Hospitals and laboratories ask us for a sterile 60 mL hand syringe with a Luer lock tip, sold without a needle, for drawing up, flushing and filtering.
We need 10 million a year. We make disposable medical ware, with clean-room plastics and rubber moulding, extrusion, blow moulding, welding, printing, assembly and packing, and we buy in glass, wire, stamped and machined parts.

1. It delivers 60 mL within 4%. The liquid is visible, with a line for every millilitre and a second scale in quarter US fluid ounces.
2. It can draw at least 3 mL past full, so that air can be cleared.
3. The tip fits ISO 80369-7 female lock connectors: 6% cone, 3.970 to 4.072 mm across at 0.75 mm from its end, standing 2.1 to 2.57 mm proud of the lock. The lock thread is right-hand, two-start, 5 mm lead, 8.0 ±0.1 mm root and 7.0 mm crest.
4. No more than 0.2 mL stays behind after emptying.
5. With the tip open, the plunger starts at 30 N or less and glides at 15 N or less.
6. Against 80 kPa of back pressure, the thumb needs no more than 65 N.
7. It seals at 3 bar, and at 88 kPa below ambient, at any setting.
8. The plunger does not come out when somebody draws hard against a closed tip.
9. Packed, it is at most 195 mm long and 60 x 40 mm across. Drawn to 60 mL, it is at most 320 mm long.
10. It weighs no more than 45 g.
11. Gloved hands can fill and empty it, and it does not roll off a tray tilted 10°.
12. It contains no latex, withstands one ethylene oxide sterilisation, and is stored at 0 to 45 °C. It is used once, with water-based liquids.

The designer's answer:

**How wide a bore**

The bore settles almost everything else, so I start there. A narrow bore is easy on the thumb but long; a wide one is short but hard to push. Besides the scale, I need about 65 mm of length for the tip, the stopper and room for fingers behind the barrel. Drawn to 60 mL, the scale's length counts twice. The 320 mm limit therefore leaves 127 mm of scale, and the bore can't be under about 24.5 mm. A 22 mm bore would need a 158 mm scale and reach 380 mm.

At the other end, 80 kPa must cost no more than 65 N. I expect a rubber seal to rub at about 11 N, and at up to 18 N when all the sizes fall on the tight side. That leaves 47 N for pressure, or 587 mm², which is a 27.3 mm bore. A 30 mm bore would take 57 N for the pressure alone and 68 N with ordinary rub.

I choose 26.7 mm. The area is 560 mm², each millilitre is 1.79 mm of travel, and the scale is 107.2 mm long.

The loads follow. Three bar pushes back with 0.3 x 560 = 168 N, and with friction and some margin I design for 190 N on the thumb. At 88 kPa below ambient the pull is 49 N plus 11 N of rub, or 60 N. A perfect vacuum would make it 68 N.

**Sealing a bore that has to leave its core**

The barrel is injection moulded, because 10 million a year pays for multi-cavity steel tools and one shot gives tube, shoulder, tip and finger flange. An extruded tube would need no draft, but it would need a joined end, which is one more place to leak at 3 bar. I use clear medical polypropylene: the contents show, it takes ethylene oxide, and it is light.

The core wants draft, and the seal doesn't. Half a degree a side over 139 mm would open the mouth by 2.4 mm, far more than a rubber rib can follow. I allow only 0.15 mm on diameter over the whole length. The core must then be draw-polished.

Even 0.15 mm rules out a hard plastic piston. One that just fits at zero would be 0.12 mm loose at 60 mL. So the piston carries a rubber stopper with two ribs, 27.5 mm across when free. They are 3.0% over the bore at zero and 2.5% at the rear stop. The front rib has 2.25 mm of rubber over the rod's head and gives 0.4 mm at zero, a squeeze of 18%; at 60 mL it is 15%. The compound is latex-free EPDM at 50 Shore A. It is compression moulded and parted at its rear face, so that flash stays off the ribs' crests.

The stopper's crown is a 20° cone that lands on a matching shoulder. What stays behind is the tip's bore, about 11 mm long and 2.2 mm wide: 42 mm³, or 0.04 mL.

The barrel wall is 1.5 mm. At 3 bar its hoop stress is only 0.3 x 26.85 / (2 x 1.5) = 2.7 MPa. Stiffness matters more: a 1 mm tube would go oval 3.4 times as easily, and my rear stop depends on that stiffness.

**The rod**

A solid round rod as stiff as the cross I settle on would be 14 mm thick. It would add about 10 g and take the syringe past 45 g, and so thick a section would cool slowly and sink. A cross of four 1.6 mm ribs, 25.6 mm wide, does the job. Taken as a 148 mm column held only at the stopper end, with polypropylene at 1400 MPa, it buckles at about 317 N, against 190 N. This ignores the waist near the free end and the play in the barrel, so a push test must confirm it.

The rod is polypropylene too, injection moulded and parted along one pair of ribs. The upright pair and the discs have 0.5° of draft. Just ahead of the 32.5 mm thumb disc the ribs narrow to about 18 mm, so that gloved fingertips can hook under it. With the plunger home there are still about 15 mm between disc and flange.

At the front, a 23 mm head snaps behind the stopper's 20 mm lip, which stretches 15% to let it in. The head backs the front rib and the crown, a thin disc in the neck backs the front part of the rear rib, and a 25.6 mm disc pushes on the stopper's rear face. The gate sits on the head, and a dimple in the stopper clears its stub.

**Keeping the plunger in**

A separate retaining cap would be one more piece to make and fit 10 million times. Instead I mould a shallow bead, 25.9 mm across, just inside the barrel's mouth. The rod needs something that passes it once and then holds.

A full ring overlapping the bead by 0.25 mm a side would have to stretch the tube by 1.9%. That is up to 27 MPa, close to the yield of about 30. Two lugs, 26.4 mm across and 10 mm wide, have the same overlap but only spring the tube oval. They meet the bead 9 mm past full scale, which is 5 mL of extra draw.

**Tip, scale and flange**

The connector fixes the tip. The thread ridges stand 0.5 mm into an 8 mm collar, too deep to strip, so their core must unscrew. The ridges run out into the collar's floor to allow it.

Printed scale lines would have to be registered to the zero plane on every barrel. I mould the lines as grooves 0.1 mm deep and wipe ink into them, so the tool fixes their place. They are shallow enough to strip from a one-piece cavity, which leaves no seam along the tube. The numerals and the units' names are moulded and inked the same way, 3.2 mm tall and upright when the tip points up. They are made of short separate strokes, like a calculator's. The tool's order is thread core out, cavity off, then the tube off its core over the bead.

The flange spans 52 x 34 mm, with 11 mm of wing on each side for a finger. It is 3 mm thick at the tube and 2 mm at the wing tips. Flats about 16 mm long, 17 mm from the axis, keep it from rolling. The front end lies on the round shoulder, so only about half the weight rests on the flats; they hold up to a slope whose tangent is about 0.5 x 8 / 16, or 14°.

**Putting it together**

Packaging aside, the only supplies beyond the three mouldings are ink and medical silicone oil. The barrel is inked and its bore misted with 0.01 mL of oil. The stopper is pressed over the rod's head. The plunger then goes in through the mouth with the tip open. The mouth is 27.85 mm wide, so it takes the free ribs without catching, and the lugs snap past the bead at an estimated 50 N. Inspection, packing and sterilisation follow.

**Against the brief**

1. Volume: met. The taper makes it 60.3 mL, and 0.1 mm on the bore adds 0.75%: 1.2% in all, against 4%. Both scales are there, with numerals at each 10 mL and at 1 and 2 ounces, and each is marked with its unit. With bare lines the user would have to count from the longer ones at each 5 and 10 mL, and on a ward a miscounted line can mean a wrong dose.
2. Extra draw: met, 5 mL against 3 mL.
3. Connector: met on nominal sizes. The cone is 4.015 mm at the gauge plane and stands 2.2 mm proud, only 0.1 mm above the lower limit; the tool must hold that, or the collar's rim must move back. The thread is right-hand, two-start, 5 mm lead, 8.0 mm root and 7.0 mm crest.
4. Liquid left: met by calculation, 0.04 mL against 0.2 mL, with the cones touching.
5. Plunger forces: missed on the tight side. I estimate 16 N to start and 10 to 13 N gliding. With ribs, bore and rod all on the tight side, glide could reach 18 N and miss the 15 N limit. The ribs are held to ±0.2 mm and need optical gauging. Moulded rubber is hardly held finer, so the friction itself must come down by at least a sixth before release, from a coefficient of 0.1 to 0.083 or less. A trial has to settle whether more oil is enough or the stopper needs a slick coating, until the tightest set glides within 15 N. The model doesn't have this change yet.
6. Thumb force at 80 kPa: 55 to 58 N expected, 63 N on the tight side, once gliding. If the start grows in step, from 16 to about 26 N, it takes 71 N there: missed. The friction must then come down by a quarter, not a sixth; to be tested with the friction.
7. Sealing: to be tested. Under vacuum the stopper should hold 73 N on its rod at the loosest sizes, against 60 N. The front rib eases near full vacuum, and the rear rib then does most of the sealing.
8. Retention: to be tested. I estimate 180 N to pull the lugs out, but 90 N if each diameter is 0.1 mm off the wrong way, against 68 N. The stopper's 73 N hold on its rod at the loosest sizes is close to that too; if it slips in the test, it needs a deeper or thicker lip.
9. Size: met. Packed 2.7 mm short of home it is 174 mm long and 52 x 34 mm across; drawn to 60 mL it is 279 mm. The limits are 195, 60 x 40 and 320 mm.
10. Mass: met, about 37 g against 45 g.
11. Handling: to be tested. The flats should hold to about 14° against the tray's 10°, which is a small margin, and gloved use needs a trial.
12. Latex-free: met. Polypropylene and EPDM both withstand water-based liquids. Sterilisation and storage are to be tested, above all how far the squeezed ribs relax at 45 °C.

Some points stay open. If the wings alone take the 190 N of the pressure test, the skin of their root fillet may yield locally. If they crack or stay bent in that test, the root needs a fillet over 1.5 mm or a thicker wing. The first shots need a look for drag marks over the scale, above all at the slant of the Z, whose long edges are square and may scrape as the cavity comes off (they would then need the lines' sloped flanks), and for a slight sink at the flange. The gates leave scars on the wings' rims.

design.py (build123d, millimetres) builds the pieces and their assembly, and ends with product, the parts list, where each made piece names the folder of its shop programs. Its other words: bodies: what moves as one, the first standing still; joins: how the copies of a body hold; joints: a tree, each at 0 in the pose drawn; holds_by: the pair that keeps a setting, or hand, or load; lifted: off the floor for this move; stops: copies that meet at the end of a range; order: each copy with the way it comes from, and how far; show: about six seconds of the product at work; stands: false if it is held, hung or bolted down; yearly: how many are made in a year; spec: the ratings, loads, sizes and flows of such a product; fills: oil, gas, sand, potting or vacuum in a vessel, not drawn.

FILE: design.py
"""60 mL three-piece Luer lock syringe: barrel, plunger rod and rubber stopper."""
from math import pi, radians, tan

from build123d import *


# Barrel
BORE = 26.7  # at the zero line
WALL = 1.5
BORE_LENGTH = 139  # mouth to the zero line, where the shoulder begins
TAPER = 0.15  # the tube is this much wider at its mouth, inside and out: all the draft that the seal bears
SLOPE = tan(radians(20))  # of the shoulder and of the stopper's crown
SHOULDER_WALL = 1.8  # along the axis
SHOULDER_ROUND = 1.5
INSIDE_ROUND = 1  # keeps the corner from yielding at three times the test pressure
MOUTH_LEAD, MOUTH_DEPTH = 0.5, 1.2  # lead-in for the stopper, from which a gentle ramp rises to the bead
BEAD_AT = 5
BEAD_BORE = 25.9  # retaining bead; the tube springs oval as the rod's lugs pass it
BEAD_LAND, BEAD_BACK = 1, 0.7  # its back stands at 34 degrees
FLANGE_SPAN, FLANGE_THICK, WING_THICK = 52, 3, 2  # the wings thin toward their tips
FLANGE_WIDTH, FLANGE_FLAT, WING_WIDTH = 34, 20, 18  # the flats stop it rolling
FLANGE_CORNER, FLANGE_ROUND, ROOT_ROUND = 8, 0.5, 1.5

# Male Luer lock to ISO 80369-7
LUER_TIP, LUER_TAPER, LUER_LENGTH = 3.97, 0.06, 10
LUER_BORE = 2.1  # at the tip
LUER_PROUD = 2.2
LUER_ROUND = 0.25
THREAD_D, THREAD_CREST_D = 8, 7
THREAD_PITCH, THREAD_STARTS = 2.5, 2  # right hand, lead 5
THREAD_BASE, THREAD_FLANK = 0.9, 25  # each start is a trapezoidal ridge, 0.43 wide at its crest
THREAD_SETBACK = 0.3  # under the collar's rim
COLLAR_D, COLLAR_ROUND = 9.7, 0.6
COLLAR_FLOOR = 144.7

# Graduation; the ends of the ticks along x
CAPACITY = 60  # mL
QUARTER_OUNCE = 7.39  # mL
TICK_WIDTH, TICK_DEPTH, TICK_FLANK = 0.5, 0.1, 35
ML_START, ML_END, FIVE_END, TEN_END = -7, -0.5, 2.8, 6.7
OUNCE_START, OUNCE_END = -11, -7.6

# Numerals and units, in separate strokes like a calculator's
ML_SIGNS, OUNCE_SIGNS, SIGN_STEP = 34, -55, 12  # degrees around the tube: the first sign's middle, and on to the next
UNITS_AT = 63  # mL; past the last line
STROKES = {  # ends along x, height of the middle, length along z, and lean if any
    "l": (-1.2, -0.7, 0, 3.2), "r": (0.7, 1.2, 0, 3.2), "v": (-0.25, 0.25, -0.4, 2.4),
    "p": (-1.2, -0.7, 0.875, 1.45), "q": (0.7, 1.2, 0.875, 1.45),
    "b": (-1.2, -0.7, -0.875, 1.45), "d": (0.7, 1.2, -0.875, 1.45),
    "t": (-0.5, 0.5, 1.35, 0.5), "m": (-0.5, 0.5, 0, 0.5), "u": (-0.5, 0.5, -1.35, 0.5),
    "T": (-1.2, 1.2, 1.35, 0.5), "U": (-1.2, 1.2, -1.35, 0.5), "z": (-0.3, 0.3, 0, 1.6, 0.9),
}
SIGNS = {"0": "lrtu", "1": "r", "2": "tqmbu", "3": "tmur", "4": "pmr", "5": "tpmdu", "6": "ltmdu",
         "m": "lrtv", "L": "lu", "O": "lrtu", "Z": "TzU"}

# Stopper, as moulded
SHORE_A = 50
STOPPER_LENGTH = 8  # rear face to the front rib's leading edge
FRONT_RIB, REAR_RIB = 3, 2.4
CREST = 1.2  # of each rib, in from the ends
WAIST_D, WAIST_RAMP = 25.2, 0.3
SEAL_D, SEAL_RISE = 27.5, 0.7  # 2.5 to 3% over the tapered bore; ribs to ISO 3302-1 class M1, +-0.2
NECK_D, LIP_LENGTH = 20, 5.2  # the lip snaps behind the rod's head
LIP_LEAD = 1.8  # length of the funnel, whose mouth is as wide as the head
DIMPLE_D, DIMPLE_DEPTH = 4, 1.5  # room for the stub of the rod's gate

# Plunger rod
THUMB_D, THUMB_THICK, THUMB_ROUND = 32.5, 2.4, 0.6
THUMB_BEVEL = 7, 0.9  # it thins toward its rim: over this width, by this much
ROD_LENGTH = 148  # to the backing disc's front
RIB_SPAN, RIB_THICK, RIB_ROOT = 25.6, 1.6, 0.4
GRIP_SPAN, GRIP_FROM, GRIP_TO, GRIP_ROUND = 17, 3.5, 16, 2.5
FOOT_SPAN = 22  # the ribs spread again into the thumb disc
DISC_THICK = 1.6
DISC_D = 25.6  # backing disc and stop disc
STOP_AT = 139.6
LUG_SPAN, LUG_WIDTH = 26.4, 10  # two square-edged lugs on the stop disc butt on the bead
SEAT_THICK = 1.2  # disc in the neck that backs the rear rib
HEAD_D, HEAD_THICK, HEAD_LEAD = 23, 2.4, 0.6  # backs the front rib and the whole crown
SETBACK = 0.5  # of the ribs in the neck
DRAFT = 0.5  # on the rod, the collar and the outlet

DRAWN = 2.7

ML = 1000 / (pi * BORE**2 / 4)  # travel for 1 mL; the taper adds 0.4% at full scale
OUTSIDE = BORE + 2 * WALL
TIP_AT = COLLAR_FLOOR + LUER_LENGTH
COLLAR_TOP = TIP_AT - LUER_PROUD
MOUTH_Z = ROD_LENGTH + STOPPER_LENGTH + DRAWN - BORE_LENGTH
BEAD_TOP = BEAD_AT + BEAD_LAND + BEAD_BACK * (LUG_SPAN - BEAD_BORE) / (BORE + TAPER - BEAD_BORE)
PULL = STOP_AT - MOUTH_Z - BEAD_TOP  # until the lugs meet the bead
FULL = CAPACITY * ML - DRAWN  # until the stopper stands on the last line


def tube(d, z):
    """The point at height z on the face of the tube that has diameter d at the zero line."""
    return (d + TAPER * (1 - z / BORE_LENGTH)) / 2, z


def cone(d, base):
    """The point at diameter d on a cone of the shoulder's slope that leaves the bore at height base."""
    return d / 2, base + (BORE - d) / 2 * SLOPE


def corners(sketch, *points):
    return [sketch.vertices().sort_by_distance(point)[0] for point in points]


def tick(ml, start, end, height=TICK_WIDTH, lean=0):
    """The groove of one line of the scale, or of one stroke of a sign, flat-floored to hold the ink."""
    flank = TICK_DEPTH / tan(radians(TICK_FLANK))
    at = tube(OUTSIDE, BORE_LENGTH - ml * ML)
    with BuildPart() as groove:
        with BuildSketch(Plane.XZ):
            with Locations(at):
                Trapezoid(height + 2 * flank, 2 * TICK_DEPTH, TICK_FLANK, rotation=90)
        revolve(axis=-Axis.Z, revolution_arc=180)
        split(bisect_by=Plane(origin=(start, 0, at[1]), z_dir=(1, 0, -lean)), keep=Keep.TOP)
        split(bisect_by=Plane(origin=(end, 0, at[1]), z_dir=(1, 0, -lean)), keep=Keep.BOTTOM)
    return groove.part


def signs(text, ml, first):
    """Digits or letters, upright with the tip up and level with the line at ml; first is the first one's angle."""
    strokes = []
    for k, letter in enumerate(text):
        for start, end, up, *size in (STROKES[name] for name in SIGNS[letter]):
            strokes.append(Rot(0, 0, first + k * SIGN_STEP) * tick(ml - up / ML, start, end, *size))
    return strokes


def ticks():
    """The zero line, the millilitres and the quarter ounces, with their numerals and units."""
    lines = [tick(0, OUNCE_START, TEN_END)]
    for ml in range(1, CAPACITY + 1):
        lines.append(tick(ml, ML_START, ML_END if ml % 5 else FIVE_END if ml % 10 else TEN_END))
    for quarter in range(1, int(CAPACITY / QUARTER_OUNCE) + 1):
        lines.append(tick(quarter * QUARTER_OUNCE, OUNCE_START, OUNCE_END))
    for ten in range(10, CAPACITY + 1, 10):
        lines += signs(str(ten), ten, ML_SIGNS)
    for ounce in (1, 2):
        lines += signs(str(ounce), 4 * ounce * QUARTER_OUNCE, OUNCE_SIGNS)
    return lines + signs("mL", UNITS_AT, ML_SIGNS) + signs("OZ", UNITS_AT, OUNCE_SIGNS)


def barrel_bore():
    """The room inside the barrel: lead-in, bead, bore, shoulder and outlet."""
    corner = cone(BORE, BORE_LENGTH)
    outlet = cone(LUER_BORE + 2 * LUER_LENGTH * tan(radians(DRAFT)), BORE_LENGTH)
    with BuildPart() as bore:
        with BuildSketch(Plane.XZ) as room:
            Polygon((0, 0), tube(BORE + 2 * MOUTH_LEAD, 0), tube(BORE, MOUTH_DEPTH),
                    (BEAD_BORE / 2, BEAD_AT), (BEAD_BORE / 2, BEAD_AT + BEAD_LAND),
                    tube(BORE, BEAD_AT + BEAD_LAND + BEAD_BACK), corner, outlet,
                    (LUER_BORE / 2, TIP_AT), (0, TIP_AT), align=None)
            fillet(corners(room, corner), INSIDE_ROUND)
            fillet(corners(room, outlet), LUER_ROUND)
        revolve(axis=Axis.Z)
    return bore.part


def lock_thread():
    """The ridges inside the collar, rooted in its wall; they run out into its floor, so that their core unscrews."""
    lead, depth = THREAD_PITCH * THREAD_STARTS, (THREAD_D - THREAD_CREST_D) / 2
    start, flank = COLLAR_FLOOR - THREAD_BASE, depth * tan(radians(THREAD_FLANK))
    with BuildPart() as ridge:
        with BuildLine():
            Helix(lead, 2 * lead, THREAD_D / 2, center=(0, 0, start))
        with BuildSketch(Plane.XZ):
            with Locations((THREAD_D / 2, start)):
                Trapezoid(THREAD_BASE + 2 * flank, 2 * depth, 90 - THREAD_FLANK, rotation=90)
        sweep(is_frenet=True)
        split(bisect_by=Plane.XY.offset(COLLAR_TOP - THREAD_SETBACK), keep=Keep.BOTTOM)
    return [Rot(0, 0, 360 * k / THREAD_STARTS) * ridge.part for k in range(THREAD_STARTS)]


def make_barrel():
    """Origin in the middle of the mouth, tip toward +z, scale toward -y."""
    shoulder = cone(OUTSIDE, BORE_LENGTH + SHOULDER_WALL)
    collar_root = cone(COLLAR_D, BORE_LENGTH + SHOULDER_WALL)
    collar_rim = (COLLAR_D / 2 - (COLLAR_TOP - collar_root[1]) * tan(radians(DRAFT)), COLLAR_TOP)
    thread = [(THREAD_D / 2, COLLAR_TOP), (THREAD_D / 2, COLLAR_FLOOR)]
    tip = (LUER_TIP / 2, TIP_AT)
    tip_root = ((LUER_TIP + LUER_TAPER * LUER_LENGTH) / 2, COLLAR_FLOOR)
    with BuildPart() as barrel:
        # Finger flange; its underside rises toward the wings' tips
        with BuildSketch() as plan:
            half = [(-FLANGE_SPAN / 2, WING_WIDTH / 2), (-FLANGE_FLAT / 2, FLANGE_WIDTH / 2),
                    (FLANGE_FLAT / 2, FLANGE_WIDTH / 2), (FLANGE_SPAN / 2, WING_WIDTH / 2)]
            Polygon(*half, *[(-x, -y) for x, y in half], align=None)
            fillet(plan.vertices(), FLANGE_CORNER)
        extrude(amount=FLANGE_THICK, dir=(0, 0, 1))
        with BuildSketch(Plane.XZ):
            wing, rise = (FLANGE_SPAN - OUTSIDE) / 2, FLANGE_THICK - WING_THICK
            with Locations((OUTSIDE / 2, 0)):
                Polygon((0, 0), (2 * wing, 0), (2 * wing, 2 * rise), align=None)
        revolve(axis=Axis.Z, mode=Mode.SUBTRACT)
        rim = barrel.faces().filter_by(lambda face: abs(face.normal_at().Z) < 0.5)
        fillet(rim.edges().filter_by(Axis.Z, reverse=True), FLANGE_ROUND)
        # Tube, shoulder, collar and Luer cone
        with BuildSketch(Plane.XZ) as outside:
            Polygon((0, FLANGE_THICK), tube(OUTSIDE, FLANGE_THICK), shoulder, collar_root, collar_rim, *thread,
                    tip_root, tip, (0, TIP_AT), align=None)
            fillet(corners(outside, shoulder), SHOULDER_ROUND)
            fillet(corners(outside, collar_root), COLLAR_ROUND)
            fillet(corners(outside, tip, tip_root, *thread, collar_rim), LUER_ROUND)
        revolve(axis=Axis.Z)
        fillet(barrel.faces().filter_by(Plane.XY).sort_by(Axis.Z)[1].inner_wires().edges(), ROOT_ROUND)
        add(lock_thread())
        add(barrel_bore(), mode=Mode.SUBTRACT)
        add(ticks(), mode=Mode.SUBTRACT)
    return barrel.part


def stopper_pocket():
    """The room inside the stopper: funnel, lip, and a seat of the head's own shape."""
    roof = LIP_LENGTH + HEAD_THICK
    with BuildPart() as pocket:
        with BuildSketch(Plane.XZ):
            Polygon((0, 0), (HEAD_D / 2, 0), (NECK_D / 2, LIP_LEAD), (NECK_D / 2, LIP_LENGTH),
                    (HEAD_D / 2, LIP_LENGTH), (HEAD_D / 2, roof - HEAD_LEAD), (HEAD_D / 2 - HEAD_LEAD, roof),
                    (DIMPLE_D / 2, roof), (DIMPLE_D / 4, roof + DIMPLE_DEPTH), (0, roof + DIMPLE_DEPTH), align=None)
        revolve(axis=Axis.Z)
    return pocket.part


def make_stopper():
    """Origin in the middle of the rear face, crown toward +z."""
    front_rib = STOPPER_LENGTH - FRONT_RIB
    foot = SEAL_D / 2 - SEAL_RISE
    leading_edge = cone(BORE, STOPPER_LENGTH)  # the volume is read here
    nose = cone(LUER_BORE, STOPPER_LENGTH)
    with BuildPart() as stopper:
        # Two rounded ribs, the waist between them, and the crown
        with BuildSketch(Plane.XZ) as outside:
            with BuildLine():
                ThreePointArc((foot, 0), (SEAL_D / 2, CREST), (foot, REAR_RIB))
                Polyline((foot, REAR_RIB), (WAIST_D / 2, REAR_RIB + WAIST_RAMP),
                         (WAIST_D / 2, front_rib - WAIST_RAMP), (foot, front_rib))
                ThreePointArc((foot, front_rib), (SEAL_D / 2, STOPPER_LENGTH - CREST), leading_edge)
                Polyline(leading_edge, nose, (0, nose[1]), (0, 0), (foot, 0))
            make_face()
            fillet(corners(outside, leading_edge), INSIDE_ROUND)
        revolve(axis=Axis.Z)
        add(stopper_pocket(), mode=Mode.SUBTRACT)
    return stopper.part


def drafted(thick, width):
    """The section of a wall that stands across the rod's parting plane, y = 0."""
    with BuildSketch() as wall:
        for turn in (0, 180):
            Trapezoid(thick, width / 2, 90 - DRAFT, rotation=turn, align=(Align.CENTER, Align.MIN))
    return wall.sketch


def disc(diameter, thick, bevel=None, rim=0, width=2 * THUMB_D):
    """A drafted disc on z = 0, or a strip of it along x; bevel is cut off its front edge, rim rounds the edges."""
    edge, high = diameter / 2, thick / 2
    front = [(edge, high - bevel[1]), (edge - bevel[0], high)] if bevel else [(edge, high)]
    with BuildPart() as plate:
        with BuildSketch(Plane.XZ) as profile:
            Polygon((0, -high), (edge, -high), *front, (0, high), align=None)
            if rim:
                fillet(profile.vertices().group_by(Axis.X)[-1], rim)
        revolve(axis=Axis.Z)
        with BuildSketch(Plane.ZY):
            add(drafted(thick, width))
        extrude(amount=diameter, both=True, mode=Mode.INTERSECT)
    return Pos(0, 0, high) * plate.part


def make_plunger_rod():
    """Origin in the middle of the thumb disc's back, head toward +z."""
    head_at = ROD_LENGTH + LIP_LENGTH
    backing, head = ROD_LENGTH - DISC_THICK / 2, head_at + HEAD_THICK / 2
    with BuildPart() as rod:
        # Four ribs; the upright pair is drafted
        with BuildSketch() as cross:
            Rectangle(THUMB_D, RIB_THICK)
            add(drafted(RIB_THICK, THUMB_D))
            fillet(cross.vertices().sort_by_distance((0, 0, 0))[:4], RIB_ROOT)
        extrude(amount=head)
        # Their outline: finger grip, shaft, and the neck inside the stopper
        with BuildSketch(Plane.XZ) as outline:
            grip = [(GRIP_SPAN / 2, GRIP_FROM), (RIB_SPAN / 2, GRIP_TO)]
            neck = NECK_D / 2 - SETBACK
            Polygon((0, THUMB_THICK / 2), (FOOT_SPAN / 2, THUMB_THICK / 2), *grip, (RIB_SPAN / 2, backing),
                    (neck, backing), (neck, head), (0, head), align=None)
            fillet(corners(outline, *grip), GRIP_ROUND)
        revolve(axis=Axis.Z, mode=Mode.INTERSECT)
        # Thumb disc; stop disc and its lugs; backing disc, seat and head
        add(disc(THUMB_D, THUMB_THICK, THUMB_BEVEL, THUMB_ROUND))
        add(Pos(0, 0, STOP_AT) * disc(DISC_D, DISC_THICK))
        add(Pos(0, 0, STOP_AT) * disc(LUG_SPAN, DISC_THICK, width=LUG_WIDTH))
        add(Pos(0, 0, ROD_LENGTH - DISC_THICK) * disc(DISC_D, DISC_THICK))
        add(Pos(0, 0, ROD_LENGTH + LIP_LEAD) * disc(NECK_D, SEAT_THICK))
        add(Pos(0, 0, head_at) * disc(HEAD_D, HEAD_THICK, (HEAD_LEAD, HEAD_LEAD)))
    return rod.part


if __name__ == "__main__":
    assembly = Compound(children=[
        Location((0, 0, MOUTH_Z)) * make_barrel(),  # Barrel-1
        Location((0, 0, 0)) * make_plunger_rod(),  # Plunger rod-1
        Location((0, 0, ROD_LENGTH)) * make_stopper(),  # Stopper-1
    ])

LUER_THREAD = {"male": False, "d": THREAD_D, "pitch": THREAD_PITCH, "starts": THREAD_STARTS,
               "from": [0, 0, COLLAR_TOP], "to": [0, 0, COLLAR_FLOOR]}

OIL_ML = 0.01  # a film of 0.1 mg a square centimetre
TEST_BAR = 3
FULL_PUSH = 190  # N on the thumb disc: the test pressure and the ribs' friction
BREAKAWAY, GLIDE, LANDING = 16, 11, 18  # N on the thumb disc, oiled and with the tip open


def stroke(act, start, end):
    """A move of the thumb disc: the ribs break away, glide on their oil, and land on either stop."""
    way = 1 if end > start else -1
    return {"act": f"syringe plunger: {act}", "joint": "plunger.slide", "from": start, "to": end,
            "grip": "Plunger rod-1", "at": [0, 0, THUMB_THICK / 2], "hold": "Barrel-1",
            "by": [["Stopper-1", "Barrel-1"], "silicone oil"],
            "source": "glide worked from the ribs' squeeze at a friction of 0.1; breakaway and landing estimated",
            "curve": [[start, 0], [start + 0.3 * way, BREAKAWAY], [start + way, GLIDE], [end - 0.2 * way, GLIDE],
                      [end, LANDING if end in (-DRAWN, PULL) else GLIDE]]}


def twist(act, curve):
    """Half a turn of the barrel in a needle hub or connector that the other hand holds, in degrees and N mm."""
    return {"act": f"luer lock: {act}", "mate": "luer female lock", "from": curve[0][0], "to": curve[-1][0],
            "grip": "Barrel-1", "at": [0, 0, MOUTH_Z + TIP_AT], "by": ["wedging cones", "thread flanks"],
            "curve": curve, "source": "usual tightening torque of 80 to 120 N mm; the curve's shape is estimated"}


product = {
    "name": "60 mL Luer lock syringe",
    "yearly": 10_000_000,
    "pieces": {
        "Barrel": {"folder": "barrel", "material": "PP medical", "finish": "clear", "threads": [LUER_THREAD]},
        "Plunger rod": {"folder": "plunger_rod", "material": "PP medical", "finish": "white plastic"},
        "Stopper": {"folder": "stopper", "material": "rubber EPDM", "shore_a": SHORE_A, "finish": "black rubber"},
    },
    "bodies": {"barrel": ["Barrel-1"], "plunger": ["Plunger rod-1", "Stopper-1"]},
    "joins": [["Stopper-1", "Plunger rod-1", "snap"]],
    # The syringe is in the hand as the plunger slides
    "joints": [{"name": "plunger", "type": "turn-slide", "on": "barrel", "moves": "plunger", "at": [0, 0, ROD_LENGTH],
                "axis": [0, 0, -1], "range": [-DRAWN, PULL], "holds_by": ["Stopper-1", "Barrel-1"], "lifted": True}],
    "stops": [{"joint": "plunger.slide", "at": -DRAWN, "between": ["Stopper-1", "Barrel-1"]},
              # Holds the pull of a full vacuum; only about 180 N takes the lugs past the bead
              {"joint": "plunger.slide", "at": PULL, "between": ["Plunger rod-1", "Barrel-1"]}],
    # Medical silicone oil, misted into the bore before the plunger goes in
    "fills": [{"in": "Barrel-1", "of": "silicone oil", "litres": OIL_ML / 1000}],
    "order": [{"put": ["Barrel-1"]},
              {"group": "plunger", "steps": [{"put": ["Plunger rod-1"]},
                                             {"put": ["Stopper-1"], "from": [0, 0, 1], "travel": 15}]},
              # Into the oiled bore; the lugs snap past the bead, by 0.25 a side and with about 50 N
              {"put": ["@plunger"], "from": [0, 0, -1], "travel": 150}],
    "show": [{"move": {"plunger.slide": -DRAWN}, "seconds": 0.5}, {"move": {"plunger.slide": FULL}, "seconds": 2.5},
             {"move": {"plunger.slide": -DRAWN}, "seconds": 2.5}, {"move": {"plunger.slide": 0}, "seconds": 0.5}],
    "stands": False,  # held in the hand
    "spec": {
        "size": [FLANGE_SPAN, FLANGE_WIDTH, MOUTH_Z + TIP_AT], "grams": 37,
        "mates": [["Barrel-1", "luer male lock"]],
        "wetted": ["Barrel-1", "Stopper-1"], "meets": ["water"], "range_c": [0, 45], "bar": TEST_BAR,
        "loads": [{"in": "Barrel-1", "bar": TEST_BAR}, {"joint": "plunger.slide", "newtons": 60},
                  {"on": "Plunger rod-1", "newtons": FULL_PUSH, "way": [0, 0, 1], "at": [0, 0, 0]}],
        "flows": [{"of": "water", "bar": TEST_BAR, "bore": 2, "in": [0, 0, MOUTH_Z + TIP_AT - 1],
                   "out": [0, 0, MOUTH_Z + cone(0, BORE_LENGTH)[1] - DRAWN / 2]}],
        "acts": [
            stroke("free the stopper", 0, -DRAWN),
            twist("connect", [[0, 2], [120, 5], [150, 40], [180, 100]]),
            stroke("fill", -DRAWN, FULL),
            stroke("clear air", FULL, FULL - 2 * ML),
            stroke("dispense", FULL - 2 * ML, -DRAWN),
            twist("unscrew", [[180, 80], [160, 5], [0, 2]]),
        ],
    },
}
